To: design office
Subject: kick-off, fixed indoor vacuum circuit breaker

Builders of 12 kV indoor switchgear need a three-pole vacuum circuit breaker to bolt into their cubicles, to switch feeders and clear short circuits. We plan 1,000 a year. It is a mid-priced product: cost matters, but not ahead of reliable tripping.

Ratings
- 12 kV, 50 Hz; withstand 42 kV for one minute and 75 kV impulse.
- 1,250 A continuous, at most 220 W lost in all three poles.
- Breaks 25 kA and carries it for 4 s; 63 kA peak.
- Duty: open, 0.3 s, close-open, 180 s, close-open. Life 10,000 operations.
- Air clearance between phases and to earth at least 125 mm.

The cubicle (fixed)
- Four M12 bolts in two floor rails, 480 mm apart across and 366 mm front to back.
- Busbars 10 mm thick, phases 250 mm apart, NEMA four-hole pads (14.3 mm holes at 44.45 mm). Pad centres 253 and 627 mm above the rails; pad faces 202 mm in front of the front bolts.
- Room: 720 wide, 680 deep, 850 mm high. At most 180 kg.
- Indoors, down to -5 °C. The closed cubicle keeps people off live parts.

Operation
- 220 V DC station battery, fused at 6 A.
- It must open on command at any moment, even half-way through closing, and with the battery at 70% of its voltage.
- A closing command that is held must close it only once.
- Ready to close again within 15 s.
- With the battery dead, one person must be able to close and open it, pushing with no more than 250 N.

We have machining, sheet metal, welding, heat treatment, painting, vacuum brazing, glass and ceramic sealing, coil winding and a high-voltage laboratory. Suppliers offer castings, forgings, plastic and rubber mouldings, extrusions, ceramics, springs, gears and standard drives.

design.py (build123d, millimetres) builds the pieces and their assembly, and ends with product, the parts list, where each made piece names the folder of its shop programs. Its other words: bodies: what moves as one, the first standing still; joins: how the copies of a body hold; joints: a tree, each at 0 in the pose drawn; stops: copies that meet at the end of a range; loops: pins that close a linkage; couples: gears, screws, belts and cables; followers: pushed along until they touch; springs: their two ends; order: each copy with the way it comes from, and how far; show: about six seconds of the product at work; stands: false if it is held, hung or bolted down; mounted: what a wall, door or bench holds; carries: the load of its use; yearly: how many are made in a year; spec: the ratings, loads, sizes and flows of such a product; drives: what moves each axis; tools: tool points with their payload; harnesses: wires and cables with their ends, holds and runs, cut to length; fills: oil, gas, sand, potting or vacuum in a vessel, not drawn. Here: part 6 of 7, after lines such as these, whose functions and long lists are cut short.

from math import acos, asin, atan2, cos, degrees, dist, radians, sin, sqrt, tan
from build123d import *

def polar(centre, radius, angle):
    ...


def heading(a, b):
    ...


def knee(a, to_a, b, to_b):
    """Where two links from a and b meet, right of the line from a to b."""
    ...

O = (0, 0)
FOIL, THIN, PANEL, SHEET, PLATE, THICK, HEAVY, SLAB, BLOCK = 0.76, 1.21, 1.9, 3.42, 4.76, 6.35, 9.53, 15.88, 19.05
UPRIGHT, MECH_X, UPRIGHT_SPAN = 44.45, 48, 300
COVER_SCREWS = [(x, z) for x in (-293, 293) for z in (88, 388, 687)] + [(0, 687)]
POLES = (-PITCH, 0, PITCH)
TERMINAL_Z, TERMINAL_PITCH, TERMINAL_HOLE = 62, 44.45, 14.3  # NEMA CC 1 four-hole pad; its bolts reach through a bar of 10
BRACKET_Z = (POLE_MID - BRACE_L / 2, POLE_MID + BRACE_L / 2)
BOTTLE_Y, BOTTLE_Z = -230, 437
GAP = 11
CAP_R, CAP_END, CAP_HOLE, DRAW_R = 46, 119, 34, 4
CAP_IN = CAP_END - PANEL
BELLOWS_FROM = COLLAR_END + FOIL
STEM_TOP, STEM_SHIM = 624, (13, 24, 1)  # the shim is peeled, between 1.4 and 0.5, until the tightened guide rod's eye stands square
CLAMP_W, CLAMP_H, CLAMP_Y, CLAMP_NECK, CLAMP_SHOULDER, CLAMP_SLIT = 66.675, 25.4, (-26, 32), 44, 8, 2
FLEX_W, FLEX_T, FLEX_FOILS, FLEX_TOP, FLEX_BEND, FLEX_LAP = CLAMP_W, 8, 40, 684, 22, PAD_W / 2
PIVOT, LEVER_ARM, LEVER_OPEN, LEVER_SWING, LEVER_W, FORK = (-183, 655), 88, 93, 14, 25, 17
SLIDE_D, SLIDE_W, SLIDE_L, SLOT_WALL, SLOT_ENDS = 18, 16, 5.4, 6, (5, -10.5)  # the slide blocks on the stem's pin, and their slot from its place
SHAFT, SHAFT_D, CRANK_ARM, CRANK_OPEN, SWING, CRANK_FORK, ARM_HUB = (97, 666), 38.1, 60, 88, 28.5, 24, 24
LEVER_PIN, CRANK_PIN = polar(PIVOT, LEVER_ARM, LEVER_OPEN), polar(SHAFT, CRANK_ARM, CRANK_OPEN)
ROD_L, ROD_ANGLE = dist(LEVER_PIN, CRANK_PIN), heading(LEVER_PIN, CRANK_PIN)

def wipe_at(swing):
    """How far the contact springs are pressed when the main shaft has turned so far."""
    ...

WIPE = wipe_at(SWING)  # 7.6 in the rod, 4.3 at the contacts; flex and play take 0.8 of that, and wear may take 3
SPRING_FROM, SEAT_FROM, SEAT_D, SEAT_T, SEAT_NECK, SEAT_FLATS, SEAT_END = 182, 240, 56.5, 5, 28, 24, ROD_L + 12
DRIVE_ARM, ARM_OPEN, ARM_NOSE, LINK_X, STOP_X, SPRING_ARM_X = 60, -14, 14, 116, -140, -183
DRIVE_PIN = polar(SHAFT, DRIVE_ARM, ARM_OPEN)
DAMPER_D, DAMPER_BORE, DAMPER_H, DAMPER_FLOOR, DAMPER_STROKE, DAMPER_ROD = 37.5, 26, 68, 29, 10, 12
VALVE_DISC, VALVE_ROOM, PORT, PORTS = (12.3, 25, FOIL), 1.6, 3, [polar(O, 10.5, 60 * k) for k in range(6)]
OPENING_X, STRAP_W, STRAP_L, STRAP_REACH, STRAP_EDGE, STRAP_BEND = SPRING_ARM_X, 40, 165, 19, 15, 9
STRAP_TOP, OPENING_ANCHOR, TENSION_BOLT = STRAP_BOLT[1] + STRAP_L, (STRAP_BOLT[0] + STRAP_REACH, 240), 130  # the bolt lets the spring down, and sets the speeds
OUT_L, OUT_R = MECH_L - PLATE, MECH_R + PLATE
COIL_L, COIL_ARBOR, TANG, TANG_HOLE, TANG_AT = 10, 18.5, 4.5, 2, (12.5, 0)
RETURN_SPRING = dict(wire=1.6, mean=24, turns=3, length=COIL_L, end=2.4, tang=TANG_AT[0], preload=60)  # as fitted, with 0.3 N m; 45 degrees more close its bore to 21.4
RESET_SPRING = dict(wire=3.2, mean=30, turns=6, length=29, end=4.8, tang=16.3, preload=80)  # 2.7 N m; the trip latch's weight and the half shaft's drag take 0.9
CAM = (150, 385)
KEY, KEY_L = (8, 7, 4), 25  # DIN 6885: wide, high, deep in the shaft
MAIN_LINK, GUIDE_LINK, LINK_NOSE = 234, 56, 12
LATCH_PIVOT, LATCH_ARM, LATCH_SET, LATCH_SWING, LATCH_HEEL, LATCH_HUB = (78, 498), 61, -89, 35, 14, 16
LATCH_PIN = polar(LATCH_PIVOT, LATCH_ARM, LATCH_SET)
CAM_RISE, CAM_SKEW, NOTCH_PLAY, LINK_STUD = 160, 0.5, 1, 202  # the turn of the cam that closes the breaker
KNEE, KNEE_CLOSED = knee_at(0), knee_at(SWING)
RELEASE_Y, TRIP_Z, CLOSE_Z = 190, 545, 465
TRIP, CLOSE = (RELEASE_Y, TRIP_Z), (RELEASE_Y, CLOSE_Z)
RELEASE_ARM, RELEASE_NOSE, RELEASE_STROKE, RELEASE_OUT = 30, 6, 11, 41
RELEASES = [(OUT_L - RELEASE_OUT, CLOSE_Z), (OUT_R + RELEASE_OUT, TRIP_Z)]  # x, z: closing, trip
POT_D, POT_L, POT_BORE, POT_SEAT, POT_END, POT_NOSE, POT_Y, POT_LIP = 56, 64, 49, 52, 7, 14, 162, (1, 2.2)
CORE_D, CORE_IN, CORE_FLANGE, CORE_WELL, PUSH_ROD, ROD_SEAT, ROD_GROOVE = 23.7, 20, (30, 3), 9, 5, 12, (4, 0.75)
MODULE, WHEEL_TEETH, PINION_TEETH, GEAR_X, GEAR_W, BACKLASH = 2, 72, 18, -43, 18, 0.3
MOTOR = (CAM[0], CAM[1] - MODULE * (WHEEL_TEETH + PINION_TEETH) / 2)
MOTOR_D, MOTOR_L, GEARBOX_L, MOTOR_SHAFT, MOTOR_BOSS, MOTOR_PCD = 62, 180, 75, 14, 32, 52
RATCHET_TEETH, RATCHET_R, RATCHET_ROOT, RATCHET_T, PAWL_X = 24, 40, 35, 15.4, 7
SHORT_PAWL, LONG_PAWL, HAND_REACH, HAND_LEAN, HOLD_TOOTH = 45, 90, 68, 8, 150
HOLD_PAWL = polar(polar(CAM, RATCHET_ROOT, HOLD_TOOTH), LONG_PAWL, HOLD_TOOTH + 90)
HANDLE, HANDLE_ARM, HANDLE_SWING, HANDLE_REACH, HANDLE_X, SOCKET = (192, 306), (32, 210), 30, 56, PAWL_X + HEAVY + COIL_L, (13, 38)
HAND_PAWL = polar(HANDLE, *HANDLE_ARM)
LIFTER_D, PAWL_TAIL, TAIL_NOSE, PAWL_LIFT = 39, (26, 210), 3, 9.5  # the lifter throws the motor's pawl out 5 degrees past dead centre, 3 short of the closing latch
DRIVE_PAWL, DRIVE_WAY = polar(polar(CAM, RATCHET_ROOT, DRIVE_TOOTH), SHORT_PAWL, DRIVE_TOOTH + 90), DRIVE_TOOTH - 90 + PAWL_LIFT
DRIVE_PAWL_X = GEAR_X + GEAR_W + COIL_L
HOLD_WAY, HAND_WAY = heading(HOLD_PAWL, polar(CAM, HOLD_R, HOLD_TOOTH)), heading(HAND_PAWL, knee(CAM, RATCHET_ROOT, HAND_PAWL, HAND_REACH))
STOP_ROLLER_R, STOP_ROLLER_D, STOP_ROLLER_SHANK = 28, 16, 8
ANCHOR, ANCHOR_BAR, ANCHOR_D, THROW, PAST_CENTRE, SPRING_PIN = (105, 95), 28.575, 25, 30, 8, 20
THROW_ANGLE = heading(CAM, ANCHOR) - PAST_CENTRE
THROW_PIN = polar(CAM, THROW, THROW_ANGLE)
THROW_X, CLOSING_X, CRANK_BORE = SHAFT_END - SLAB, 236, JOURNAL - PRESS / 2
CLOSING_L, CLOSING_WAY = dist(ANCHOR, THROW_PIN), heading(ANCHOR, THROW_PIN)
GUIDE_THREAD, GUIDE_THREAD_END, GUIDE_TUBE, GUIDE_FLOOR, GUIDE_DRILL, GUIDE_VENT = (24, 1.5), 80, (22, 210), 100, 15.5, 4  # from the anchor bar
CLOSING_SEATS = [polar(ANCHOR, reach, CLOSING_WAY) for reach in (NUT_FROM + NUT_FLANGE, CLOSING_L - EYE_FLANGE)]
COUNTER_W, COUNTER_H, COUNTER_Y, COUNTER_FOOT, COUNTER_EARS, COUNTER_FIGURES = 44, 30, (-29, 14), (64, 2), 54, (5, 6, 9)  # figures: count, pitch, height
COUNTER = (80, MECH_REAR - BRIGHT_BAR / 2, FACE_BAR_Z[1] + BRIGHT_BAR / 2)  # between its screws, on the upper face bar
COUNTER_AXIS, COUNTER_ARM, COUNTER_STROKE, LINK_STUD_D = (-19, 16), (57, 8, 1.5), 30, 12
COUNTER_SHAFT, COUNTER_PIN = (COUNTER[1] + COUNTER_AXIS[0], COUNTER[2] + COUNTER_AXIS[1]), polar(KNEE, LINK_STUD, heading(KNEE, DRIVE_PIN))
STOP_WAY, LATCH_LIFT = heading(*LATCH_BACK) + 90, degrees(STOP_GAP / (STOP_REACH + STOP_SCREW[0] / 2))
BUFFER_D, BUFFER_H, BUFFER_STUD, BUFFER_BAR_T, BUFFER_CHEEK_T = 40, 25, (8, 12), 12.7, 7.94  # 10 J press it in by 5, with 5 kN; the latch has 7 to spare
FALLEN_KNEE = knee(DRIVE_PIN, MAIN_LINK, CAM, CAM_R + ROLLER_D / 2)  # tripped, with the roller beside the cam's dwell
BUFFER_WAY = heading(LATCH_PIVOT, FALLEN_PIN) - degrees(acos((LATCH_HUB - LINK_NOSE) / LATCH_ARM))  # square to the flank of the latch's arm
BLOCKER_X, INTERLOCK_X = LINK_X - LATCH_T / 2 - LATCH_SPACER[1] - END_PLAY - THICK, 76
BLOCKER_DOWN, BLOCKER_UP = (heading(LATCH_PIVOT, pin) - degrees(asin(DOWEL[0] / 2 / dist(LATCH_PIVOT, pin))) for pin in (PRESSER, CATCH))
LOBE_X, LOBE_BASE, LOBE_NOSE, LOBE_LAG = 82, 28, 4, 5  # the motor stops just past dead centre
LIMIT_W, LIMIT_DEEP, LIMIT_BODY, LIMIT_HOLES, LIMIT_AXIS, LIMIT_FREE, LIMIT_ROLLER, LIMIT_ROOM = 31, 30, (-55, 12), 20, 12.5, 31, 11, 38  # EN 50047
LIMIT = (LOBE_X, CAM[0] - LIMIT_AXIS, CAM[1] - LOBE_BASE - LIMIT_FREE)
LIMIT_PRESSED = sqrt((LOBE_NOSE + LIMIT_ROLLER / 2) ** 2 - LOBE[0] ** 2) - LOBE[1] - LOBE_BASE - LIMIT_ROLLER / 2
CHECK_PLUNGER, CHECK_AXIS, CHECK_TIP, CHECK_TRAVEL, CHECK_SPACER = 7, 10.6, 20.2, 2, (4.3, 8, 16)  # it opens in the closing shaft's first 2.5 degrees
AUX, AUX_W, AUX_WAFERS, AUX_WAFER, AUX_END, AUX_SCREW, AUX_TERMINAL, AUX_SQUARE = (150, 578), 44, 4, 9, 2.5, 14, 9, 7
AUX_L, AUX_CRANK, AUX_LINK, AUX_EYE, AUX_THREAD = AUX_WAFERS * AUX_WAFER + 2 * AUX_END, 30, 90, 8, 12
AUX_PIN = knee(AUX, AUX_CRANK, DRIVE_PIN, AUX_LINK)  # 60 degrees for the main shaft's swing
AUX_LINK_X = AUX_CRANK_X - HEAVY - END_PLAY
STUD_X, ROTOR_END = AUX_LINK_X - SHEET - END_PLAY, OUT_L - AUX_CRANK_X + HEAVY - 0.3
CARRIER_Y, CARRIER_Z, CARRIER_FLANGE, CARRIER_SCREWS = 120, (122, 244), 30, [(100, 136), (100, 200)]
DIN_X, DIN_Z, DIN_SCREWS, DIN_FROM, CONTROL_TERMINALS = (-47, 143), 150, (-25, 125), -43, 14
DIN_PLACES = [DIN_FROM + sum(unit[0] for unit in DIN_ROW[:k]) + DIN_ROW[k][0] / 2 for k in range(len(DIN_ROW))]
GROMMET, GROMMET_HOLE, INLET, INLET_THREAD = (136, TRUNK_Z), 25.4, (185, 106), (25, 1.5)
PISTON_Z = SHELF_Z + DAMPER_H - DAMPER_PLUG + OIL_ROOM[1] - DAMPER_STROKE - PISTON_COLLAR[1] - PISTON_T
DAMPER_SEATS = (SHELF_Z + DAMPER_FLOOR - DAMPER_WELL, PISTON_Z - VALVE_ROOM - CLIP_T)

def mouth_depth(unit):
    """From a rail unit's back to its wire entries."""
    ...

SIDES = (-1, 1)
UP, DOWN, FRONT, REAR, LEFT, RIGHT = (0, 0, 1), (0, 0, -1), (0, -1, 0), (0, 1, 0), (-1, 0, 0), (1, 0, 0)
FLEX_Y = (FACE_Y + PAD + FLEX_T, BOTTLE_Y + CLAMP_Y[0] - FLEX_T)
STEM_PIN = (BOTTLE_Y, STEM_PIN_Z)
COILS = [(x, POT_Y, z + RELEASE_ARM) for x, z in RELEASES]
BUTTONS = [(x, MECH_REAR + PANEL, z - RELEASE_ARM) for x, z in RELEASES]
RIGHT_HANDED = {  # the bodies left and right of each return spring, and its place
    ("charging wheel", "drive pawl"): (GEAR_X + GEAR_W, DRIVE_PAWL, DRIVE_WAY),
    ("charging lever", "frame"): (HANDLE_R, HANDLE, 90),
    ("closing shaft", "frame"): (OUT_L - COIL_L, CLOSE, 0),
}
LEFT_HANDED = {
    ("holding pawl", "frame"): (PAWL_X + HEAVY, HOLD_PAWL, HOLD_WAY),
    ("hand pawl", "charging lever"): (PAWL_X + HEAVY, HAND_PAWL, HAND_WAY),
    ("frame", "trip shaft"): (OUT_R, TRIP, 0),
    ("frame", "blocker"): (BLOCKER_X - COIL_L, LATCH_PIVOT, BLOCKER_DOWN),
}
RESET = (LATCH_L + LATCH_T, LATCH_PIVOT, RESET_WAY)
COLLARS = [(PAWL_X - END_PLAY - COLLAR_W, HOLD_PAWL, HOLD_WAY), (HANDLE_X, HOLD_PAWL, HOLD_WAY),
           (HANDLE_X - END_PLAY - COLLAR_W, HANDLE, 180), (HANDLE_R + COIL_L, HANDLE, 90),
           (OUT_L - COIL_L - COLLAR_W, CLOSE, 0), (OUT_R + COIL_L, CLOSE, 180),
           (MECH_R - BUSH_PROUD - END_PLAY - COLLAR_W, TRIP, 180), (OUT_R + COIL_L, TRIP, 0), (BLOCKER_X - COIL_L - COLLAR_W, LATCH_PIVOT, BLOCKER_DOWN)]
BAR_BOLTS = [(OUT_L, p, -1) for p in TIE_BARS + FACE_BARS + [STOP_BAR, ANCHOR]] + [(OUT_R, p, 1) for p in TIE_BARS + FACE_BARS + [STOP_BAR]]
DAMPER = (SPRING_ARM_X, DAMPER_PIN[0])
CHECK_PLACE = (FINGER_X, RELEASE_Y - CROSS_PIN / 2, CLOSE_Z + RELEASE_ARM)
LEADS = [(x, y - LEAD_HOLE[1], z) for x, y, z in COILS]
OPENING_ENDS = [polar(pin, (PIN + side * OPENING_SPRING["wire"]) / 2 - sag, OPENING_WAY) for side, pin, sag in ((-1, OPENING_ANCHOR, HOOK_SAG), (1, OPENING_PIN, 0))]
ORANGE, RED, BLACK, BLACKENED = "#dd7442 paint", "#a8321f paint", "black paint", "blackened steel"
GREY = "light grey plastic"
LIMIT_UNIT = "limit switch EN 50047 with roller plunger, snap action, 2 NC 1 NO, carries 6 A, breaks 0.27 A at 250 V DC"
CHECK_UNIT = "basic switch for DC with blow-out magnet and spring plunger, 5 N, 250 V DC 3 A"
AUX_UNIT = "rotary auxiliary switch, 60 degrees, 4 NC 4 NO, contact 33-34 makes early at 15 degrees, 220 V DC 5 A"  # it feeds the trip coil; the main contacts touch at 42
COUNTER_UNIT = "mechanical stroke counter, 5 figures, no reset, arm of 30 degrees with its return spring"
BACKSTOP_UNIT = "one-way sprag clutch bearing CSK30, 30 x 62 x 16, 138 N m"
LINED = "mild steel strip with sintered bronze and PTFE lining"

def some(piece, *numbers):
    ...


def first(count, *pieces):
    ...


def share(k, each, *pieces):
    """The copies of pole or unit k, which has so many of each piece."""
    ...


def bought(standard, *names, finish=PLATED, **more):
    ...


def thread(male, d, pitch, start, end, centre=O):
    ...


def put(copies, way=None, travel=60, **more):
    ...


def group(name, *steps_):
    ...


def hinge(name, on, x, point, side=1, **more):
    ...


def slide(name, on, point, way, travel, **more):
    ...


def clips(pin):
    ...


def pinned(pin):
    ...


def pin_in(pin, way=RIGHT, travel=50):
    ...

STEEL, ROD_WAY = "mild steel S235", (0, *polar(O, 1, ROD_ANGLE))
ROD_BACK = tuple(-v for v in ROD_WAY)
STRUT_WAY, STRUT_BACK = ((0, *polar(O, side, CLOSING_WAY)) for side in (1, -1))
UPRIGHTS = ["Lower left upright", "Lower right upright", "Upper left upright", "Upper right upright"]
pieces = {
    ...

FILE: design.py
    **bought("spring lock washer M10, DIN 127 B, 10.2 x 18.1 x 2.2", "Housing lock washer", "Brace lock washer", "Damper lock washer", "Buffer lock washer", material="spring steel", grams=2.5),
    **bought("spring lock washer M12, DIN 127 B, 12.2 x 21.1 x 2.5", "Terminal lock washer", "Strap lock washer", "Mechanism lock washer", material="spring steel", grams=3.8),
    **bought("spring lock washer M16, DIN 127 B, 16.2 x 27.4 x 3.5", "Head lock washer", material="spring steel", grams=10),
    **bought("spring lock washer M20, DIN 127 B, 20.2 x 33.6 x 4", "Foot lock washer", material="spring steel", grams=17),
    **bought("wrapped composite bush 12 x 14 x 15", "Pivot bush", finish="tin-plated steel", material=LINED, grams=4.6),
    **bought("wrapped composite bush 16 x 18 x 10", "Rod bush", finish="tin-plated steel", material=LINED, grams=4),
    **bought("wrapped composite bush 16 x 18 x 15", "Shaft bush", finish="tin-plated steel", material=LINED, grams=6),
    **bought("wrapped composite bush 20 x 23 x 15", "Eye bush", finish="tin-plated steel", material=LINED, grams=11.5),
    **bought("flat sealing ring DIN 7603 30 x 36 x 2, copper, for M30", "Damper ring", finish="copper", material="copper", grams=5.4),
    **bought("getter ring 34 x 48 x 0.5, zirconium-aluminium on stainless strip", "Getter", finish="steel", material="stainless steel 304L", grams=3),
    **bought("DIN6799 10", "Pin clip", "Button clip", "Valve clip", finish=BLACKENED),
    **bought("ORING 12x2", "Damper seal", finish="black rubber", material="rubber NBR"),
    **bought("DIN6799 4", "Plunger clip", finish=BLACKENED),
    **bought("shaft circlip DIN 471 30 x 1.5, groove 28.6 x 1.6", "Crank circlip", "Bearing circlip", finish=BLACKENED, material="spring steel", grams=3.3, flexible=True),
    **bought("shaft circlip DIN 471 20 x 1.2, groove 19 x 1.3", "Eye circlip", finish=BLACKENED, material="spring steel", grams=1.3, flexible=True),
    **bought("shaft circlip DIN 471 18 x 1.2, groove 17 x 1.3", "Tail circlip", finish=BLACKENED, material="spring steel", grams=1.1, flexible=True),
    **bought("round-ended key 8 x 7 x 25, DIN 6885", "Key", finish="steel", material="steel C45", grams=10),
    **bought("slotted spring pin ISO 8752, 4 x 28", "Cross pin", finish=BLACKENED, material="spring steel", grams=1.7),
    **bought("slotted spring pin ISO 8752, 4 x 45", "Switch pin", finish=BLACKENED, material="spring steel", grams=2.8),
    **bought("slotted spring pin ISO 8752, 6 x 24", "Housing pin", finish=BLACKENED, material="spring steel", grams=3.3),
    **bought("slotted spring pin ISO 8752, 8 x 24", "Interlock pin", "Mechanism pin", finish=BLACKENED, material="spring steel", grams=5.6),
    **bought("eye bolt DIN 444 M12 x 70", "Eye bolt", material="steel", grams=85, threads=[thread(True, 12, 1.75, 25, 70)]),
    **bought("eye bolt DIN 444 LB M12 x 130", "Tension bolt", material="steel", grams=135, threads=[thread(True, 12, 1.75, 25, TENSION_BOLT)]),
    **bought("BEARING 6006", "Bearing outer ring", "Bearing inner ring", finish="steel"),
    **bought("full complement drawn cup needle bearing HN1210, 12 x 16 x 10", "Roller bearing", finish="steel", material="bearing steel", grams=5.3),
    **bought("drawn cup needle bearing HK1816, 18 x 24 x 16", "Pilot bearing", finish="steel", material="bearing steel", grams=18),
    **bought(BACKSTOP_UNIT, "Backstop outer ring", finish="steel", material="bearing steel", grams=135),
    **bought(BACKSTOP_UNIT, "Backstop inner ring", finish="steel", material="bearing steel", grams=65),
    **bought("cylindrical bump stop 40 x 25, polyurethane 85 Shore A, stud M8 x 12", "Latch buffer", finish="black rubber", material="TPU", grams=60,
             threads=[thread(True, 8, 1.25, 0, -BUFFER_STUD[1])]),
    **bought("stud track roller KR16, M6", "Stop roller", finish="steel", material="bearing steel", grams=19, threads=[thread(True, 6, 1, -STOP_ROLLER_SHANK, -16)]),
    **bought("planetary gear motor 62 mm, 220 V DC, 70 W, 20 rpm, 18 N m", "Motor case", finish=BLACK, material="steel", grams=2100,
             threads=[thread(False, 5, 0.8, 0, -10, polar(O, MOTOR_PCD / 2, 45 + 90 * k)) for k in range(4)]),
    **bought("planetary gear motor 62 mm, 220 V DC, 70 W, 20 rpm, 18 N m", "Motor shaft", finish="steel", material="steel C45", grams=75),
    **bought(LIMIT_UNIT, "Limit switch", finish="black plastic", material="PA6-GF30", grams=95,
             threads=[{"male": False, "d": 20, "pitch": 1.5, "from": [0, LIMIT_BODY[0], LIMIT_DEEP / 2], "to": [0, LIMIT_BODY[0] + 9, LIMIT_DEEP / 2]}]),
    **bought(LIMIT_UNIT, "Roller plunger", finish="steel", material="stainless steel", grams=13),
    **bought(CHECK_UNIT, "Latch switch", finish="black plastic", material="bakelite", grams=27),
    **bought(CHECK_UNIT, "Latch plunger", finish="steel", material="stainless steel", grams=4),
    **bought(AUX_UNIT, "Auxiliary switch", finish="black plastic", material="PA6-GF30 V0", grams=130, threads=[thread(False, 5, 0.8, 0, AUX_THREAD, (s * AUX_SCREW, 0)) for s in SIDES]),
    **bought(AUX_UNIT, "Switch rotor", finish="steel", material="steel", grams=27, threads=[thread(False, 4, 0.7, ROTOR_END, ROTOR_END - 10)]),
    **bought(COUNTER_UNIT, "Counter", finish="black plastic", material="ABS", grams=55),
    **bought(COUNTER_UNIT, "Counter arm", finish="zinc steel", material="steel", grams=13),
    **bought("spring tool clip for 12 to 14 mm", "Bar holder", finish="zinc steel", material="spring steel", grams=3, flexible=True),
    **bought("push-on grip for a 12.7 mm bar, 100 long", "Bar grip", finish="black rubber", material="TPE", grams=18, flexible=True),
    **bought("top-hat DIN rail EN 60715, 35 x 7.5, slotted, 190 long", "Mounting rail", finish="zinc steel", material="galvanised steel DX51D", grams=63),
    **bought("screw-on end clamp for a 35 mm rail", "End clamp", finish=GREY, material="PA6-GF30 V0", grams=10),
    **bought("modular relay, coil 220 V DC 1 W, 1 changeover contact with blow-out magnet, 220 V DC 3 A", "Anti-pumping relay", finish=GREY, material="PA6-GF30 V0", grams=110),
    **bought("suppressor module for a 35 mm rail, two varistors for 220 V DC coils", "Varistor module", finish=GREY, material="PA6-GF30 V0", grams=45),
    **bought("circuit breaker 2-pole C2 440 V DC", "Motor breaker", finish=GREY, material="PA6-GF30 V0", grams=220),
    **bought("rail terminal 2.5 mm2 24 A", "Control terminal", finish=GREY, material="PA6-GF30 V0", grams=7.5),
    **bought("earth terminal 2.5 mm2, its foot in contact with the rail", "Earth terminal", finish="green plastic", material="PA6-GF30 V0", grams=11),
    **bought("cable gland M20 x 1.5, cable 7 to 13 mm, nylon, IP68", "Switch gland", finish="black plastic", material="PA6", grams=13, threads=[thread(True, 20, 1.5, 0, -8)]),
    **bought("cable gland M25 x 1.5, cable 9 to 17 mm, nylon, IP68", "Inlet gland", finish="black plastic", material="PA6", grams=19, threads=[thread(True, *INLET_THREAD, 0, -8)]),
    **bought("push-in rubber grommet for a 25.4 mm hole, bore 20, 5 mm panel", "Grommet", finish="black rubber", material="rubber EPDM", grams=2.9),
    **bought("rubber strain relief sleeve for a 9 mm hole, bore 5.2", "Lead bush", finish="black rubber", material="rubber EPDM", grams=0.8),
}

HOUSINGS = first(1, "Floating housing", "Main bearing housing") + first(2, "Cam bearing housing")
SHAFT_ARMS = first(6, "Crank cheek") + first(2, "Spring arm") + first(1, "Stop arm", "Drive arm")
bodies = {  # each roller turns on its pin, and is listed in its body
    "frame": first(2, "Base channel"),
    "main shaft": ["Main shaft-1", *SHAFT_ARMS, *first(1, "Roller", "Roller bearing", "Position flag", "Flag stud"), "Link screw-2", *first(2, "Bearing inner ring"), "Bearing circlip-1",
                   *[c for pin in some("Lever pin", 7, 8, 9) for c in pinned(pin)]],
    "damper": first(1, "Damper piston", "Valve clip"),
    "damper valve": ["Valve disc-1"],
    "motor": ["Motor shaft-1", "Pinion-1", "Pinion screw-1"],
    "charging wheel": ["Gear wheel-1", *first(2, "Pilot bearing"), "Bearing inner ring-3", "Pawl pin-1", "Spring sleeve-1"],
    "cam shaft": [*first(1, "Cam shaft", "Thrust ring", "Stop roller", "Cam", "Charge flag", "Switch cam", "Spring crank", "Throw pin", "Crank circlip", "Eye circlip", "Backstop inner ring", "Backstop spacer"),
                  *first(1, "Ratchet wheel", "Gapped ratchet wheel"), *first(2, "Flag screw", "Bearing spacer"), *first(3, "Key"), "Bearing inner ring-4", "Cross pin-5"],
    "spring guide": [*first(1, "Spring guide", "Spring nut", "Spring lock nut"), "Eye bush-2"],
    "spring rod": first(1, "Spring eye", "Spring rod", "Eye bush"),
    "drive pawl": ["Drive pawl-1"],
    "holding pawl": ["Long pawl-1"],
    "charging lever": ["Charging lever-1", "Pawl pin-2", "Spring sleeve-4"],
    "hand pawl": ["Hand pawl-1"],
    "main link": [*first(2, "Main link"), "Link stud-1", "Interlock pin-1"],
    "blocker": ["Blocker-1"],
    "limit switch": ["Roller plunger-1"],
    "latch switch": ["Latch plunger-1"],
    "counter": ["Counter arm-1"],
    "auxiliary switch": first(1, "Switch rotor", "Switch crank", "Rotor washer", "Rotor screw", "Link screw"),
    "switch link": ["Switch link-1"],
    "guide link": [*first(2, "Guide link"), *pinned("Knee pin-1"), "Roller-2", "Roller bearing-2"],
    "trip latch": ["Trip latch-1", *pinned("Knee pin-2"), *first(2, "Link spacer")],
    "closing shaft": ["Closing shaft-1", "Closing latch-1", "Release lever-1", "Interlock arm-1", "Interlock pin-2", "Switch pin-1", *some("Cross pin", 1, 3, 4), *share(2, 2, "Collar", "Collar screw")],
    "trip shaft": ["Trip shaft-1", "Release lever-2", "Cross pin-2", *share(3, 2, "Collar", "Collar screw")],
}

FRAME_WELDS = [(member, runner) for member in first(1, "Front angle", "Cross channel", "Rear angle") for runner in first(2, "Base channel")]
for n, wall in enumerate(("Left side-1", "Right side-1"), 1):
    FRAME_WELDS += [(wall, other) for other in (f"Base channel-{n}", f"Gusset-{n}", "Beam-1", "Beam-2", "Top rail-1")] + [(f"Gusset-{n}", f"Base channel-{n}")]
FRAME_WELDS += [(f"{name}-1", other) for name in UPRIGHTS for other in ("Beam-1", "Cross channel-1" if "Lower" in name else "Beam-2")]
FRAME_WELDS += [("Shelf-1", "Beam-2"), ("Shelf-1", "Left side-1"), ("Shelf strut-1", "Shelf-1"), ("Shelf strut-1", "Beam-1")]

# Set screws, shouldered screws, thin nuts and the screws that have no spring washer or lock nut take anaerobic thread lock, which is not listed
joins = [[a, b, "weld"] for a, b in FRAME_WELDS]  # MAG fillets
joins += [[f"Cover nut-{n + 1}", ("Left side-1", "Right side-1", "Top rail-1")[n // 3], "press"] for n in range(len(COVER_SCREWS))]
joins += [[nut, "Left plate-1", "press"] for nut in first(2, "Flange nut")]  # like the cover's nuts, clinched: the sheet flows into a groove of the shank
joins += [[arm, "Main shaft-1", "weld"] for arm in SHAFT_ARMS]
joins += [[f"{end} cement-{n}", f"{other}-{n}", "glue"] for end in ("Foot", "Head") for other in (f"{end} insert", "Post insulator") for n in range(1, 7)]  # cemented
joins += [[f"Brace insert-{n + 1}", f"Brace rod-{n // 2 + 1}", "overmould"] for n in range(12)]
joins += [[f"Bearing inner ring-{n}", shaft, "press"] for n, shaft in enumerate(("Main shaft-1", "Main shaft-1", "Gear wheel-1", "Cam shaft-1"), 1)]
joins += [[f"Bearing outer ring-{n}", housing, "press"] for n, housing in enumerate(HOUSINGS[1:], 2)]
joins += [[f"Roller bearing-{n}", f"Roller-{n}", "press"] for n in (1, 2)]
joins += [[hub, "Cam shaft-1", "press"] for hub in first(1, "Cam", "Spring crank")]
joins += [[bearing, "Gear wheel-1", "press"] for bearing in first(2, "Pilot bearing")]
joins += [["Backstop inner ring-1", "Cam shaft-1", "press"], ["Backstop outer ring-1", "Backstop arm-1", "press"]]
joins += [[cheek, "Buffer bar-1", "weld"] for cheek in first(2, "Buffer cheek")]
joins += [["Throw pin-1", "Spring crank-1", "press"]] + [["Link stud-1", c, "press"] for c in first(2, "Main link")]
CROSS_PINNED = [("Closing shaft-1", "Release lever-1"), ("Trip shaft-1", "Release lever-2"), ("Closing shaft-1", "Closing latch-1"), ("Closing shaft-1", "Interlock arm-1"),
                ("Throw pin-1", "Spring crank-1")]
joins += [[f"Cross pin-{n}", copy, "press"] for n, pair in enumerate(CROSS_PINNED, 1) for copy in pair]
joins += [[copy, plate, "press"] for k, plate in enumerate(("Left plate-1", "Right plate-1")) for copy in share(k, 2, "Shaft bush", "Housing pin") + [f"Mechanism pin-{k + 1}"]]
joins += [[f"Mechanism pin-{n}", f"{name}-1", "press"] for n, name in enumerate(UPRIGHTS[2:], 1)] + [["Switch pin-1", "Closing shaft-1", "press"]]
joins += [[pin, housing, "press"] for k, housing in enumerate(HOUSINGS[2:]) for pin in share(k, 2, "Housing pin")]
joins += [["Eye bush-1", "Spring eye-1", "press"], ["Eye bush-2", "Spring guide-1", "press"], ["Interlock pin-1", "Main link-1", "press"], ["Interlock pin-2", "Interlock arm-1", "press"]]
joins += [[clamp, "Mounting rail-1", "clamp"] for clamp in first(2, "End clamp")]
joins += [[clip, "Charging bar-1", "clamp"] for clip in first(2, "Bar holder")] + [["Bar grip-1", "Charging bar-1", "press"]]


def wipes(wipe):
    return {f"wipe {k + 1}": wipe for k in range(len(POLES))}


def setting(wipe):
    """The trip latch set, and the contact springs pressed so far."""
    return {"trip latch": 0, **wipes(wipe)}


def turned(wheel, ahead=0):
    """The charging wheel turned so far, and the cam shaft so far ahead of it."""
    return {"charging wheel": wheel, "cam shaft": ahead}


def linkage(roller):
    """The linkage with the cam's roller at that place."""
    pin, arm = knee(LATCH_PIVOT, LATCH_ARM, roller, GUIDE_LINK), knee(roller, MAIN_LINK, SHAFT, DRIVE_ARM)
    latch = max(0, LATCH_SET - heading(LATCH_PIVOT, pin))
    return {"trip latch": latch, "guide link": max(0, heading(pin, roller) - heading(LATCH_PIN, KNEE) + latch), **wipes(min(WIPE, wipe_at(heading(SHAFT, arm) - ARM_OPEN + 0.3)))}


CLOSED, FALLEN = linkage(KNEE_CLOSED), linkage(FALLEN_KNEE)
RELEASED = {"closing coil": RELEASE_STROKE, **CLOSED}
joints = [
    hinge("charging wheel", "frame", OUT_L, CAM, -1, after={"cam shaft": 0, **RELEASED}),  # no whole turn without closing the breaker
    hinge("motor", "frame", OUT_L, MOTOR),
    hinge("cam shaft", "charging wheel", GEAR_X + GEAR_W / 2, CAM, -1, after={"charging wheel": 0, **RELEASED}),  # the closing spring runs it ahead of the drive pawl
    hinge("spring guide", "frame", CLOSING_X, ANCHOR),
    slide("spring rod", "spring guide", [CLOSING_X, *polar(ANCHOR, GUIDE_TUBE[1], CLOSING_WAY)], STRUT_WAY, 0, range=[dist(ANCHOR, CAM) + side * THROW - CLOSING_L for side in SIDES]),
    hinge("drive pawl", "charging wheel", DRIVE_PAWL_X, DRIVE_PAWL, range=[-PAWL_LIFT, 3]),
    hinge("holding pawl", "frame", PAWL_X, HOLD_PAWL, range=[HOLD_TOOTH - 90 - HOLD_WAY, 5]),
    hinge("charging lever", "frame", HANDLE_X, HANDLE, -1, range=[0, HANDLE_SWING], holds_by="hand"),
    hinge("hand pawl", "charging lever", PAWL_X, HAND_PAWL, range=[0, 45]),
    hinge("main shaft", "frame", 0, SHAFT, range=[0, SWING]),
    hinge("main link", "main shaft", LINK_X, DRIVE_PIN),
    hinge("trip latch", "frame", LINK_X, LATCH_PIVOT, -1, range=[-LATCH_LIFT, FALLEN["trip latch"]], holds_by=first(1, "Trip latch", "Trip shaft"),  # trip-free: it falls wherever the cam stands
          after={**turned(0, 0.4 * CAM_RISE), "guide link": CLOSED["guide link"], **wipes(WIPE), "trip coil": RELEASE_STROKE}),
    hinge("guide link", "trip latch", LINK_X, LATCH_PIN, range=[0, 40]),
    slide("damper", "frame", [*DAMPER, PISTON_Z], UP, DAMPER_STROKE),
    slide("damper valve", "damper", [*DAMPER, PISTON_Z - VALVE_ROOM], UP, VALVE_ROOM - FOIL, holds_by="load"),
    hinge("blocker", "frame", BLOCKER_X + THICK / 2, LATCH_PIVOT, range=[0, BLOCKER_UP - BLOCKER_DOWN]),
    slide("limit switch", "frame", [LOBE_X, CAM[0], LIMIT[2] + LIMIT_BODY[1]], UP, 0, range=[LIMIT_PRESSED - 6, LIMIT_PRESSED]),
    slide("latch switch", "frame", CHECK_PLACE, REAR, CHECK_TRAVEL),
    hinge("auxiliary switch", "frame", OUT_L - AUX_L / 2, AUX),
    hinge("switch link", "main shaft", AUX_LINK_X - SHEET / 2, DRIVE_PIN),
    hinge("counter", "frame", COUNTER[0] + COUNTER_W / 2, COUNTER_SHAFT, -1, range=[0, COUNTER_STROKE]),  # the main link presses its arm down at each opening
]
loops = [
    {"between": ["main link", "guide link"], "at": [LINK_X, *KNEE], "axis": RIGHT},
    {"between": ["spring rod", "cam shaft"], "at": [CLOSING_X, *THROW_PIN], "axis": RIGHT},
    {"between": ["switch link", "auxiliary switch"], "at": [AUX_LINK_X - SHEET / 2, *AUX_PIN], "axis": RIGHT},
]
followers = [
    {"joint": "guide link", "between": ["Roller-2", "Cam-1"], "pushed": True},
    {"joint": "damper", "between": ["Damper piston-1", "Roller-1"], "toward": 1},
    {"joint": "limit switch", "between": ["Roller plunger-1", "Switch cam-1"], "toward": 1},
    {"joint": "counter", "between": ["Counter arm-1", "Link stud-1"], "toward": 1},
    {"joint": "drive pawl", "between": ["Drive pawl-1", "Ratchet wheel-1", "Pawl lifter-1"], "toward": -1},
    {"joint": "holding pawl", "between": ["Long pawl-1", "Gapped ratchet wheel-1"], "toward": -1},
    {"joint": "hand pawl", "between": ["Hand pawl-1", "Gapped ratchet wheel-1"], "toward": -1},
]
stops = [
    {"joint": "main shaft", "at": 0, "between": ["Stop arm-1", "Stop bolt-1"]},
    *[{"joint": "trip latch", "at": end, "between": ["Trip latch-1", stop]} for end, stop in ((-LATCH_LIFT, "Latch stop screw-1"), (FALLEN["trip latch"], "Latch buffer-1"))],
    {"joint": "damper", "at": DAMPER_STROKE, "between": ["Damper piston-1", "Damper cap-1"]},
    *[{"joint": "damper valve", "at": end, "between": ["Valve disc-1", stop]} for end, stop in ((0, "Valve clip-1"), (VALVE_ROOM - FOIL, "Damper piston-1"))],
    *[{"joint": "charging lever", "at": end, "between": ["Charging lever-1", stop]} for end, stop in ((0, "Pivot bar-4"), (HANDLE_SWING, "Collar-2"))],
]
springs = [
    {"copy": "Opening spring-1", "from": ["frame", [OPENING_X, *OPENING_ENDS[0]]], "to": ["main shaft", [OPENING_X, *OPENING_ENDS[1]]]},
    {"copy": "Closing spring-1", "from": ["spring guide", [CLOSING_X, *CLOSING_SEATS[0]]], "to": ["spring rod", [CLOSING_X, *CLOSING_SEATS[1]]]},
    {"copy": "Damper spring-1", "from": ["frame", [*DAMPER, DAMPER_SEATS[0]]], "to": ["damper", [*DAMPER, DAMPER_SEATS[1]]]},
]
for name, spring, places in (("Return spring", RETURN_SPRING, RIGHT_HANDED), ("Left-hand return spring", RETURN_SPRING, LEFT_HANDED), ("Reset spring", RESET_SPRING, {("trip latch", "frame"): RESET})):
    for n, ((left, right), (x, centre, angle)) in enumerate(places.items(), 1):
        tang = polar(centre, spring["tang"], angle)
        springs.append({"copy": f"{name}-{n}", "from": [left, [x - TANG, *tang]], "to": [right, [x + spring["length"] + TANG, *tang]]})

frame_steps = [
    *[group(name, put(f"{name.capitalize()}-1"), put(share(k, 3, "Cover nut"), path=[[0, -10, 0], [-60 * SIDES[k], 0, 0]])) for k, name in enumerate(("left side", "right side"))],
    group("top rail", put("Top rail-1"), put("Cover nut-7", FRONT, 70)),
    put("Base channel-1"), put(first(1, "Front angle", "Cross channel", "Rear angle"), RIGHT), put("Base channel-2", RIGHT), put("@left side", UP),
    put(first(1, *UPRIGHTS[:2]), UP), put("Beam-1", RIGHT), put(first(1, *UPRIGHTS[2:]), UP), put("Beam-2", RIGHT), put("Shelf-1", path=[[0, 40, 0], [35, 0, 0], [0, 200, 0]]),
    put("Shelf strut-1", REAR, 240), put("@right side", RIGHT), put("@top rail", UP, 70), put(first(2, "Gusset"), FRONT),
    put(first(1, "Earth bolt", "Earth stud"), FRONT), put(first(1, "Earth nut", "Stud nut"), REAR),
    group("damper", put("Damper cylinder-1"), put("Damper spring-1", UP),
          group("piston", put("Damper piston-1"), put("Valve disc-1", DOWN), put("Valve clip-1", REAR, 20)), put("@piston", UP), put("Damper ring-1", UP),
          group("damper cap", put("Damper cap-1"), put("Damper seal-1", UP, 20)), put("@damper cap", UP)),
    group("main shaft", put("Main shaft-1"),
          *[put(arm, LEFT, 330) for arm in ("Crank cheek-3", "Stop arm-1", "Spring arm-2", "Spring arm-1", "Crank cheek-2", "Crank cheek-1")],
          *[put(arm, RIGHT, 330) for arm in ("Crank cheek-4", "Drive arm-1", "Crank cheek-5", "Crank cheek-6")],
          group("damper roller", put("Roller-1"), put("Roller bearing-1", RIGHT)), put("@damper roller", DOWN), *pin_in("Lever pin-7", LEFT, 40), *pin_in("Lever pin-9", LEFT, 40),
          put(share(0, 1, "Bearing inner ring", "Bearing outer ring"), LEFT), put("Floating housing-1", LEFT),
          group("fixed bearing", put("Main bearing housing-1"), put(share(1, 1, "Bearing inner ring", "Bearing outer ring"), RIGHT)),
          put("@fixed bearing", RIGHT), put("Bearing circlip-1", RIGHT, 15), put("Locating ring-1", RIGHT)),
    # The floating housing is pushed 6 inward while the shaft is lowered, and drawn out against the side afterwards
    put("@main shaft", UP, 200, turn={"at": [0, *SHAFT], "axis": RIGHT, "angle": -40}),
    *[put(share(k, 3, piece), way) for k, way in enumerate((LEFT, RIGHT)) for piece in ("Housing washer", "Housing lock washer", "Housing bolt")],
    put("@damper", path=[[0, -70, 0], [85, 0, 0], [0, 0, -70], [0, 200, 0]]), *[put(copy, DOWN) for copy in first(1, "Damper lock washer", "Damper bolt")],
    put("Stop nut-1", REAR, 100), put("Stop bolt-1", DOWN, 110),
    put("Position flag-1", (0, *polar(O, 1, ARM_OPEN)), 160), put("Flag stud-1", RIGHT, 40),
    group("anchor", put("Anchor strap-1"), group("tension bolt", put("Tension bolt-1"), put("Tension nut-1", DOWN, 100)), put("@tension bolt", UP, 90),
          put("Tension nut-2", DOWN, 90), put("Strap bolt-1", FRONT), put("Strap washer-1", REAR)),
    put("@anchor", path=[[0, -25, 0], [0, 0, 60], [0, 120, 0]]), *[put(copy, REAR, 80) for copy in first(1, "Strap lock washer", "Strap nut")],
]

pole_steps = []

for k, x in enumerate(POLES):
    n, low, high = k + 1, 2 * k + 1, 2 * k + 2
    contact, lever, rod, seat = (f"{name} {n}" for name in ("contact", "pole lever", "drive rod", "wipe"))
    bodies[contact] = [*share(k, 1, "Moving stem", "Stem shim", "Guide rod", "Stem clamp", "Clamp washer", "Clamp bolt", "Contact"), *share(k, 2, "Link washer", "Link bolt"),
                       f"Stem shield-{high}", *pinned(f"Lever pin-{low}")]
    bodies[lever] = [*share(k, 2, "Lever cheek", "Pivot bush"), *share(k, 1, "Lever hub", "Lever web"), *pinned(f"Lever pin-{high}")]
    bodies[rod] = share(k, 1, "Drive rod", "Rod insert", "Rod tail", "Tail circlip", "Eye bolt", "Rod nut")
    bodies[seat] = [f"Spring seat-{n}", *pinned(f"Crank pin-{n}")]
    joints += [
        slide(contact, "frame", [x, BOTTLE_Y, BOTTLE_Z + CAP_END], DOWN, GAP),
        hinge(lever, "frame", x, PIVOT),
        hinge(rod, lever, x, LEVER_PIN),
        slide(seat, rod, [x, *CRANK_PIN], ROD_BACK, WIPE, holds_by="load", after={"closing coil": RELEASE_STROKE, "trip latch": 0, **turned(0, 180)}),
    ]
    loops.append({"between": [seat, "main shaft"], "at": [x, *CRANK_PIN], "axis": RIGHT})
    for end, side in zip((low, high), SIDES):
        block, centre = f"slide block {end}", [x + side * (FORK + PLATE) / 2, *STEM_PIN]
        bodies[block] = [f"Slide block-{end}"]
        joints.append(slide(block, lever, centre, (0, *polar(O, -1, -LEVER_SWING)), -sum(SLOT_ENDS)))
        loops.append({"between": [block, contact], "at": centre, "axis": RIGHT})
    followers.append({"joint": seat, "between": share(k, 1, "Contact", "Fixed contact"), "toward": -1})
    stops += [{"joint": contact, "at": GAP, "between": share(k, 1, "Contact", "Fixed contact")}, {"joint": seat, "at": 0, "between": [f"Crank pin-{n}", f"Rod tail-{n}"]}]
    springs += [
        {"copy": f"Contact spring-{n}", "from": [rod, [x, *polar(LEVER_PIN, SPRING_FROM, ROD_ANGLE)]], "to": [seat, [x, *polar(LEVER_PIN, SEAT_FROM, ROD_ANGLE)]]},
        {"copy": f"Bellows-{n}", "from": [contact, [x, BOTTLE_Y, BOTTLE_Z + BELLOWS_FROM]], "to": ["frame", [x, BOTTLE_Y, BOTTLE_Z + CAP_IN]]},
        {"copy": f"Flexible link-{n}", "from": ["frame", [x, FLEX_Y[0] - FLEX_T / 2, BRACKET_Z[1] + TERMINAL_Z - FLEX_LAP]], "to": [contact, [x, FLEX_Y[1] + FLEX_T / 2, STEM_TOP - CLAMP_H]]},
    ]
    for end, names in ((low, ("Fixed stem", "Fixed contact", "Fixed cap")), (high, ("Moving stem", "Contact", "End cap"))):
        rod_stem, tip, cap = share(k, 1, *names)
        joins += [[tip, rod_stem, "braze"], [f"Stem shield-{end}", rod_stem, "braze"], [f"End shield-{end}", cap, "braze"]]
        joins += [[f"Glass envelope-{end}", metal, "glue"] for metal in (f"Seal ring-{end}", f"Centre ring-{n}")]  # no adhesive: the glass is fused to oxidised Kovar
        joins.append([cap, f"Seal ring-{end}", "weld"])  # TIG without filler, under argon, with a copper chill round the ring
        joins += [[f"Lever cheek-{end}", other, "weld"] for other in share(k, 1, "Lever hub", "Lever web")] + [[f"Pivot bush-{end}", f"Lever hub-{n}", "press"]]
    joins += [[*share(k, 1, a, b), how] for a, b, how in (
        ("Terminal disc", "Fixed stem", "braze"), ("Terminal disc", "Fixed cap", "braze"), ("Pumping tube", "Fixed cap", "braze"), ("Vapour shield", "Centre ring", "stake"),
        ("Bellows", "End cap", "braze"), ("Bush flange", "End cap", "braze"), ("Stem clamp", "Moving stem", "clamp"), ("Rod bush", "Guide plate", "press"),
        ("Drive rod", "Rod insert", "overmould"), ("Drive rod", "Rod tail", "overmould"))]
    joins.append([f"Getter-{n}", f"Stem shield-{low}", "weld"])  # spot welds
    pole_steps += [
        *[step for end in (low, high) for step in (
            group(f"insulator {end}", put(f"Post insulator-{end}"), put(f"Foot insert-{end}", REAR), put(f"Foot cement-{end}", in_place="poured"),
                  put(f"Head insert-{end}", FRONT), put(f"Head cement-{end}", in_place="poured"), put(f"Foot pad-{end}", REAR), put(f"Head pad-{end}", FRONT)),
            put(f"@insulator {end}", FRONT), *[put(f"{piece}-{end}", REAR, 40) for piece in ("Foot washer", "Foot lock washer", "Foot bolt")])],
        group(f"pole {n}",
              group(f"interrupter {n}",
                    group(f"envelope {n}", put(f"Centre ring-{n}"), put(f"Glass envelope-{low}", DOWN), put(f"Glass envelope-{high}", UP),
                          put(f"Seal ring-{low}", DOWN), put(f"Seal ring-{high}", UP)),  # sealed, annealed and pickled while it is empty
                    group(f"fixed end {n}", put(f"Fixed stem-{n}"), put(f"Fixed contact-{n}", UP),
                          group(f"getter {n}", put(f"Stem shield-{low}"), put(f"Getter-{n}", DOWN)), put(f"@getter {n}", DOWN, 100),
                          group(f"fixed cap {n}", put(f"Fixed cap-{n}"), put(f"End shield-{low}", UP), put(share(k, 1, "Terminal disc", "Pumping tube"), DOWN)), put(f"@fixed cap {n}", DOWN)),
                    group(f"moving end {n}", put(f"Moving stem-{n}"), put(f"Contact-{n}", DOWN), put(f"Stem shield-{high}", UP, 160), put(f"Bellows-{n}", UP, 160),
                          group(f"moving cap {n}", put(f"End cap-{n}"), put(f"End shield-{high}", DOWN), put(f"Bush flange-{n}", UP)), put(f"@moving cap {n}", UP, 120)),
                    put(f"@envelope {n}"), put(f"Vapour shield-{n}", UP, 190),
                    put(f"@fixed end {n}", DOWN, 110), put(f"@moving end {n}", UP, 110), put(f"Guide bush-{n}", UP, 100), put(share(k, 4, "Bush screw"), UP, 20)),
              put(f"Lower bracket-{n}"), put(f"@interrupter {n}", UP),
              *[step for end in (low, high) for step in (
                  group(f"brace {end}", put(f"Brace rod-{end}"), put(f"Brace insert-{2 * end - 1}", DOWN), put(f"Brace insert-{2 * end}", UP)),
                  put(f"@brace {end}", UP), *[put(f"{piece}-{2 * end - 1}", DOWN, 140) for piece in ("Brace lock washer", "Brace screw")])],
              put(f"Upper bracket-{n}", UP, 80), *[put(some(piece, 2 * low, 2 * high), UP, 140) for piece in ("Brace lock washer", "Brace screw")]),
        put(f"@pole {n}", FRONT),
        *[step for end, way in zip((low, high), SIDES) for step in (
            group(f"head bolt {end}", put(f"Head bolt-{end}"), put(f"Head lock washer-{end}", REAR), put(f"Head washer-{end}", REAR)),
            put(f"@head bolt {end}", path=[[0, -35, 0], [0, 0, way * 100]]))],
        put(f"Stem washer-{n}", DOWN, 110), put(f"Stem bolt-{n}", DOWN, 140),
        group(f"clamp {n}", put(f"Stem clamp-{n}"), put(f"Clamp washer-{n}", RIGHT), put(f"Clamp bolt-{n}", RIGHT), put(f"Flexible link-{n}", FRONT),
              put(share(k, 2, "Link washer"), DOWN, 30), put(share(k, 2, "Link bolt"), path=[[0, -26, 0], [0, 0, -40]]), put(f"Nut plate-{high}", RIGHT, 80)),
        put(f"@clamp {n}", UP, 100), put(f"Nut plate-{low}", DOWN, 100), put(share(k, 2, "Pad screw"), FRONT),
        *[put(share(k, 8, piece), FRONT, 70) for piece in ("Terminal washer", "Terminal lock washer")], put(share(k, 4, "Lower terminal bolt", "Upper terminal bolt"), FRONT, 70),
        put(f"Stem shim-{n}", UP, 90), put(f"Guide rod-{n}", UP, 90),
        group(lever, put(f"Lever hub-{n}"), put(f"Lever cheek-{low}", LEFT), put(f"Lever web-{n}", RIGHT), put(f"Lever cheek-{high}", RIGHT),
              put(f"Pivot bush-{low}", LEFT), put(f"Pivot bush-{high}", RIGHT), put(f"Slide block-{low}", LEFT), put(f"Slide block-{high}", RIGHT)),
        put(f"@{lever}", UP, 90), put(f"Pivot pin-{n}", RIGHT, 110), put(share(k, 2, "Pivot screw"), UP, 30), *pin_in(f"Lever pin-{low}", RIGHT, 80),
        group(f"guide {n}", put(f"Guide plate-{n}"), put(f"Rod bush-{n}", DOWN)), put(f"@guide {n}", UP, 28), put(share(k, 4, "Guide washer"), UP, 25), put(share(k, 4, "Guide screw"), UP, 25),
        group(rod, put(f"Rod tail-{n}"), put(f"Drive rod-{n}", ROD_BACK), put(f"Rod insert-{n}", ROD_BACK),
              group(f"rod eye {n}", put(f"Eye bolt-{n}"), put(f"Rod nut-{n}", ROD_WAY)), put(f"@rod eye {n}", ROD_BACK),
              put(f"Contact spring-{n}", ROD_WAY, 130), put(f"Spring seat-{n}", ROD_WAY, 80), put(f"Tail circlip-{n}", ROD_WAY, 15)),  # under a bench press
        put(f"@{rod}", UP), *pin_in(f"Lever pin-{high}"), *pin_in(f"Crank pin-{n}", LEFT if x > 0 else RIGHT),
    ]

release_steps, button_steps = [], []
for k, (name, out) in enumerate((("closing", LEFT), ("trip", RIGHT))):
    n, shaft, magnet, button, knob = k + 1, f"{name} shaft", f"{name} coil", f"{name} button", f"{name.title()} button-1"
    x, y, z = COILS[k]
    bodies[magnet], bodies[button] = share(k, 1, "Plunger", "Push rod", "Residual shim", "Plunger clip"), [knob, f"Button clip-{n}"]
    joints += [
        slide(magnet, "frame", COILS[k], REAR, RELEASE_STROKE),
        slide(button, "frame", BUTTONS[k], FRONT, RELEASE_STROKE, holds_by="hand"),
        hinge(shaft, "frame", MECH_X, (RELEASE_Y, RELEASES[k][1]), -1, range=[0, 22]),
    ]
    followers.append({"joint": shaft, "between": [f"Release lever-{n}", f"Push rod-{n}", knob], "toward": -1})
    stops += [{"joint": magnet, "at": 0, "between": share(k, 1, "Plunger clip", "Coil core")}, {"joint": magnet, "at": RELEASE_STROKE, "between": share(k, 1, "Residual shim", "Coil core")},
              {"joint": button, "at": 0, "between": share(k, 1, "Button clip", "Button guide")}, {"joint": button, "at": RELEASE_STROKE, "between": [knob, f"Button guide-{n}"]}]
    springs.append({"copy": f"Plunger spring-{n}", "from": [magnet, [x, y - CORE_IN - RELEASE_STROKE, z]], "to": ["frame", [x, y - POT_END, z]]})
    joins += [[f"Winding-{n}", other, "glue"] for other in share(k, 1, "Bobbin", "Coil wrap")]  # wound on and varnished
    joins += [[f"Coil pot-{n}", f"Coil lid-{n}", "stake"], [f"Lead bush-{n}", f"Coil pot-{n}", "press"], [f"Push rod-{n}", f"Plunger-{n}", "press"]]
    release_steps += [
        put(f"Coil bracket-{n}", out), put(share(k, 2, "Bracket screw"), out), put(share(k, 2, "Bracket nut"), (-out[0], 0, 0), 12),
        group(magnet, group(f"{name} winding", put(f"Bobbin-{n}"), put(f"Winding-{n}", in_place="wound"), put(f"Coil wrap-{n}", in_place="wound")),
              put(f"Coil pot-{n}"), put(f"Coil core-{n}", FRONT, 85), put(f"Coil liner-{n}", FRONT), put(f"@{name} winding", FRONT), put(f"Coil lid-{n}", FRONT),
              put(f"Lead bush-{n}", DOWN, 20), put(f"Plunger spring-{n}", FRONT),
              group(f"{name} plunger", put(f"Plunger-{n}"), put(f"Push rod-{n}", REAR), put(f"Residual shim-{n}", REAR)),
              put(f"@{name} plunger", FRONT, 95), put(f"Plunger clip-{n}", UP, 15)),
        put(f"@{magnet}", FRONT, 30), put(f"Coil nut-{n}", REAR, 20), put(f"Release lever-{n}", out, 30), put(f"Cross pin-{n}", REAR, 35),
    ]
    button_steps += [put(f"Button guide-{n}", REAR), put(f"Button nut-{n}", FRONT), put(knob, REAR), put(f"Button clip-{n}", UP, 20)]
followers.append({"joint": "blocker", "between": ["Blocker-1", *first(2, "Interlock pin")], "toward": 1})
followers.append({"joint": "latch switch", "between": ["Latch plunger-1", "Switch pin-1"], "toward": 1})


def collar_on(n, way, travel=220):
    return [put(f"Collar-{n}", way, travel), put(f"Collar screw-{n}", (0, *polar(O, -1, COLLARS[n - 1][2])), 10)]


def bearing_on(k, way):
    return [group(f"bearing {k}", put(HOUSINGS[k]), put(share(k, 1, "Bearing outer ring", "Bearing inner ring"), (-way[0], 0, 0))), put(f"@bearing {k}", way, 70),
            *[put(share(k, 3, piece), (-way[0], 0, 0), 30) for piece in ("Housing lock washer", "Housing bolt")], put(share(k - 2, 2, "Housing pin"), way, 30)]


def bar_bolts_in(way):
    return [put([f"{piece}-{n}" for n, (*_, side) in enumerate(BAR_BOLTS, 1) if side == way[0]], way) for piece in ("Bar washer", "Bar lock washer", "Bar bolt")]


RAIL_UNITS = ["End clamp-1", "Anti-pumping relay-1", "Varistor module-1", "Motor breaker-1", *first(CONTROL_TERMINALS, "Control terminal"), "Earth terminal-1", "End clamp-2"]
mechanism_steps = [
    put("Left plate-1"), put([*share(0, 2, "Shaft bush"), "Grommet-1", *first(2, "Flange nut")], RIGHT), *bearing_on(2, LEFT),
    group("wheel", put("Gear wheel-1"), put("Pilot bearing-1", RIGHT), put("Pilot bearing-2", LEFT),
          put(["Return spring-1", "Spring sleeve-1"], RIGHT), put("Drive pawl-1", RIGHT), put("Pawl pin-1", RIGHT)), put("@wheel", RIGHT),
    put("Pivot bar-3", RIGHT), put("Pawl lifter-1", RIGHT, 220), put("Lifter screw-1", REAR, 15),
    put("Gear guard-1", RIGHT, 220), put(first(2, "Guard washer"), RIGHT), put(first(2, "Guard screw"), RIGHT), put(first(2, "Guard nut"), LEFT),
    group("motor", put(["Motor case-1", "Motor shaft-1"]), put("Motor flange-1", RIGHT), put(first(4, "Motor lock washer"), RIGHT), put(first(4, "Motor screw"), RIGHT),
          put("Pinion-1", RIGHT), put("Pinion screw-1", REAR, 15)),
    put("@motor", LEFT, 40), put(first(2, "Flange lock washer"), LEFT), put(first(2, "Flange screw"), LEFT),
    group("cam shaft", put("Cam shaft-1"), group("backstop", put("Backstop arm-1"), put(first(1, "Backstop outer ring", "Backstop inner ring"), RIGHT)),
          put("@backstop", LEFT, 130), put("Backstop spacer-1", LEFT, 110),
          put("Key-1", REAR, 20), group("ratchet", put("Ratchet wheel-1"), put("Gapped ratchet wheel-1", RIGHT), put("Stop roller-1", RIGHT)),
          put("@ratchet", LEFT, 80), put("Thrust ring-1", LEFT), put("Charge flag-1", RIGHT, 170), put("Switch cam-1", RIGHT, 130), put(first(2, "Flag screw"), FRONT),
          put("Key-2", REAR, 20), put("Cam-1", RIGHT, 100), put("Bearing spacer-1", RIGHT)),
    put([*some("Pivot bar", 1, 2, 4), *first(1, "Face bar", "Counter bar", "Anchor bar", "Stop bar")], RIGHT), *bar_bolts_in(LEFT),
    group("charging lever", put("Charging lever-1"), put(["Left-hand return spring-2", "Spring sleeve-4"], LEFT), put("Hand pawl-1", LEFT), put("Pawl pin-2", LEFT)),
    *collar_on(1, RIGHT), *collar_on(3, RIGHT), group("charging gear", put("@cam shaft"), put("@charging lever", DOWN)), put("@charging gear", RIGHT, 340),
    put("Long pawl-1", RIGHT, 220, turn={"at": [0, *HOLD_PAWL], "axis": RIGHT, "angle": 30}), put(["Left-hand return spring-1", "Spring sleeve-3"], RIGHT, 220), *collar_on(2, RIGHT),
    put(["Return spring-2", "Spring sleeve-2"], RIGHT, 220), *collar_on(4, RIGHT),
    group("closing shaft", put("Closing shaft-1"), put("Closing latch-1", LEFT, 150),
          group("interlock arm", put("Interlock arm-1"), put("Interlock pin-2", RIGHT)), put("@interlock arm", RIGHT, 110), put(some("Cross pin", 3, 4), REAR)),
    put("@closing shaft", RIGHT, 65, turn={"at": [0, *CLOSE], "axis": LEFT, "angle": 70}),
    *collar_on(9, RIGHT), put(["Left-hand return spring-4", "Spring sleeve-5"], RIGHT, 100), put("Blocker-1", RIGHT, 100),
    put("Latch spacer-1", RIGHT, 100), put("Trip latch-1", RIGHT), put(first(1, "Reset spring", "Reset arbor"), RIGHT),
    put("Knee pin-2", RIGHT), put("Link spacer-1", LEFT, 25), put("Guide link-1", path=[[-10, 0, 0], [0, -110, 0]]), put("Link spacer-2", RIGHT, 25), put("Guide link-2", RIGHT, 25),
    group("main link", put("Link stud-1"), put("Main link-1", LEFT), put("Main link-2", RIGHT), put("Interlock pin-1", LEFT)), put("@main link", UP, 220),
    group("cam roller", put("Roller-2"), put("Roller bearing-2", RIGHT)), put("@cam roller", path=[[0, -15, 1.5], [0, -7, 10.5], [0, 0, 30], [40, 0, 0]]),
    *pin_in("Knee pin-1"), put(clips("Knee pin-2"), UP, 18),
    group("trip shaft", put("Trip shaft-1"), *collar_on(7, RIGHT)), put("@trip shaft", RIGHT, 20),
    group("right plate", put("Right plate-1"), put([*share(1, 2, "Shaft bush"), "Grommet-2"], LEFT), put("Inlet gland-1", RIGHT), *bearing_on(3, RIGHT),
          put("Switch bracket-1", LEFT), put(first(2, "Switch bracket washer"), LEFT), put(first(2, "Switch bracket screw"), LEFT, 100), put(first(2, "Switch bracket nut"), RIGHT)),
    put("@right plate", RIGHT, 190), *bar_bolts_in(RIGHT),
    group("latch stop", put("Latch stop screw-1"), put("Latch stop nut-1", (0, *polar(O, -1, STOP_WAY)), 70)), put("@latch stop", (0, *polar(O, 1, STOP_WAY)), 70),
    group("buffer", put("Buffer bar-1"), put(first(2, "Buffer cheek"), REAR), put("Latch buffer-1", (0, *polar(O, -1, BUFFER_WAY)))), put("@buffer", FRONT),
    *[put(share(k, 2, piece), way, 30) for k, way in enumerate((LEFT, RIGHT)) for piece in ("Buffer lock washer", "Buffer bolt")],
    put("Return spring-3", LEFT, 70), *collar_on(5, LEFT, 60), *collar_on(6, RIGHT, 60), put("Left-hand return spring-3", RIGHT, 70), *collar_on(8, RIGHT, 60),
    put("Switch pin-1", DOWN, 50), put(first(2, "Switch spacer"), RIGHT), put(first(1, "Latch switch", "Latch plunger"), FRONT),
    put(first(2, "Spacer screw"), RIGHT), put(first(2, "Spacer nut"), path=[[-10, 0, 0], [0, 70, 0]]),
    put("Bearing spacer-2", RIGHT), put("Key-3", path=[[0, KEY[2] + 0.5, 0], [40, 0, 0]]),
    group("spring crank", put("Spring crank-1"), put("Throw pin-1", RIGHT), put("Cross pin-5", (0, *polar(O, 1, THROW_ANGLE)))),
    put("@spring crank", RIGHT), put("Crank circlip-1", RIGHT, 15), *release_steps,
    group("spring strut", put("Spring guide-1"), put("Eye bush-2", RIGHT), *[put(copy, STRUT_WAY, 170) for copy in first(1, "Spring lock nut", "Spring nut", "Closing spring")],
          group("spring eye", put("Spring eye-1"), put("Eye bush-1", RIGHT), put("Spring rod-1", STRUT_BACK)), put("@spring eye", STRUT_WAY, 150)),
    # The strut goes on slack with the crank at its upper dead centre; its nut is run up, and the spring charged, afterwards
    put("@spring strut", RIGHT), put(first(2, "Eye circlip"), RIGHT, 15),
    group("limit switch", put(first(1, "Limit switch", "Roller plunger")), put("Switch gland-1", DOWN)),
    put("@limit switch", path=[[0, 0, -70], [0, 120, 0]]), put(first(2, "Limit switch screw"), REAR, 100), put(first(2, "Switch nut"), path=[[0, -20, 0], [0, 0, -25], [0, -100, 0]]),
    group("auxiliary switch", put(first(1, "Auxiliary switch", "Switch rotor")), *[put(copy, LEFT) for copy in first(1, "Switch crank", "Rotor washer", "Rotor screw")]),
    put("@auxiliary switch", LEFT), put(first(2, "Auxiliary lock washer"), RIGHT, 30), put(first(2, "Auxiliary screw"), RIGHT, 30),
    group("control panel", put("Rail carrier-1"), put("Mounting rail-1", REAR), put(first(2, "Rail screw"), REAR), put(first(2, "Rail nut"), FRONT), *[put(copy, RIGHT, 190) for copy in RAIL_UNITS]),
    put("@control panel", REAR, 150), *[put(share(k, 2, piece), (side * way, 0, 0), 20) for k, side in enumerate(SIDES) for piece, way in (("Carrier screw", -1), ("Carrier nut", 1))],
    group("face plate", put("Face plate-1"), *button_steps), put("@face plate", (0, *polar(O, 1, HANDLE_SWING / 2))), put(first(4, "Face lock washer"), REAR), put(first(4, "Face screw"), REAR),
    put(first(1, "Counter", "Counter arm"), REAR, 90), put(first(2, "Counter screw"), UP, 40),
]


def entries(unit, place, copy, pins, taken=slice(None)):
    """The upper wire entries of a unit on the rail."""
    x, y, z = DIN_PLACES[place], CARRIER_Y + 2 + mouth_depth(unit), DIN_Z + unit[1] / 2 - 8
    return wire_end(copy, "ferrule", UP, {pin: (x + (k - (len(pins) - 1) / 2) * unit[0] / len(pins), y, z) for k, pin in enumerate(pins) if pin in pins[taken]})


def wire_end(copy, by, out, pins):
    return {"on": copy, "by": by, "at": [sum(values) / len(pins) for values in zip(*pins.values())], "out": out, "pins": pins}


def tags(copy, by, pitch, x, y, z):
    return wire_end(copy, by, DOWN, {"1": (x - pitch / 2, y, z), "2": (x + pitch / 2, y, z)})


def wired(net, amps, *pins):
    """A chain of wires from pin to pin; where two meet, they share a twin ferrule."""
    return [[net, a, b, "1 mm2 grey", amps] for a, b in zip(pins, pins[1:])]


def coil_plug(k, out, mate):
    """One half of the plug under coil k."""
    x, y, z = LEADS[k]
    return {"by": "Mini-Fit 2", "at": (x, y, z - PLUG_DROP), "out": out, "row": RIGHT, "mates": mate, "fitted_in_place": True}
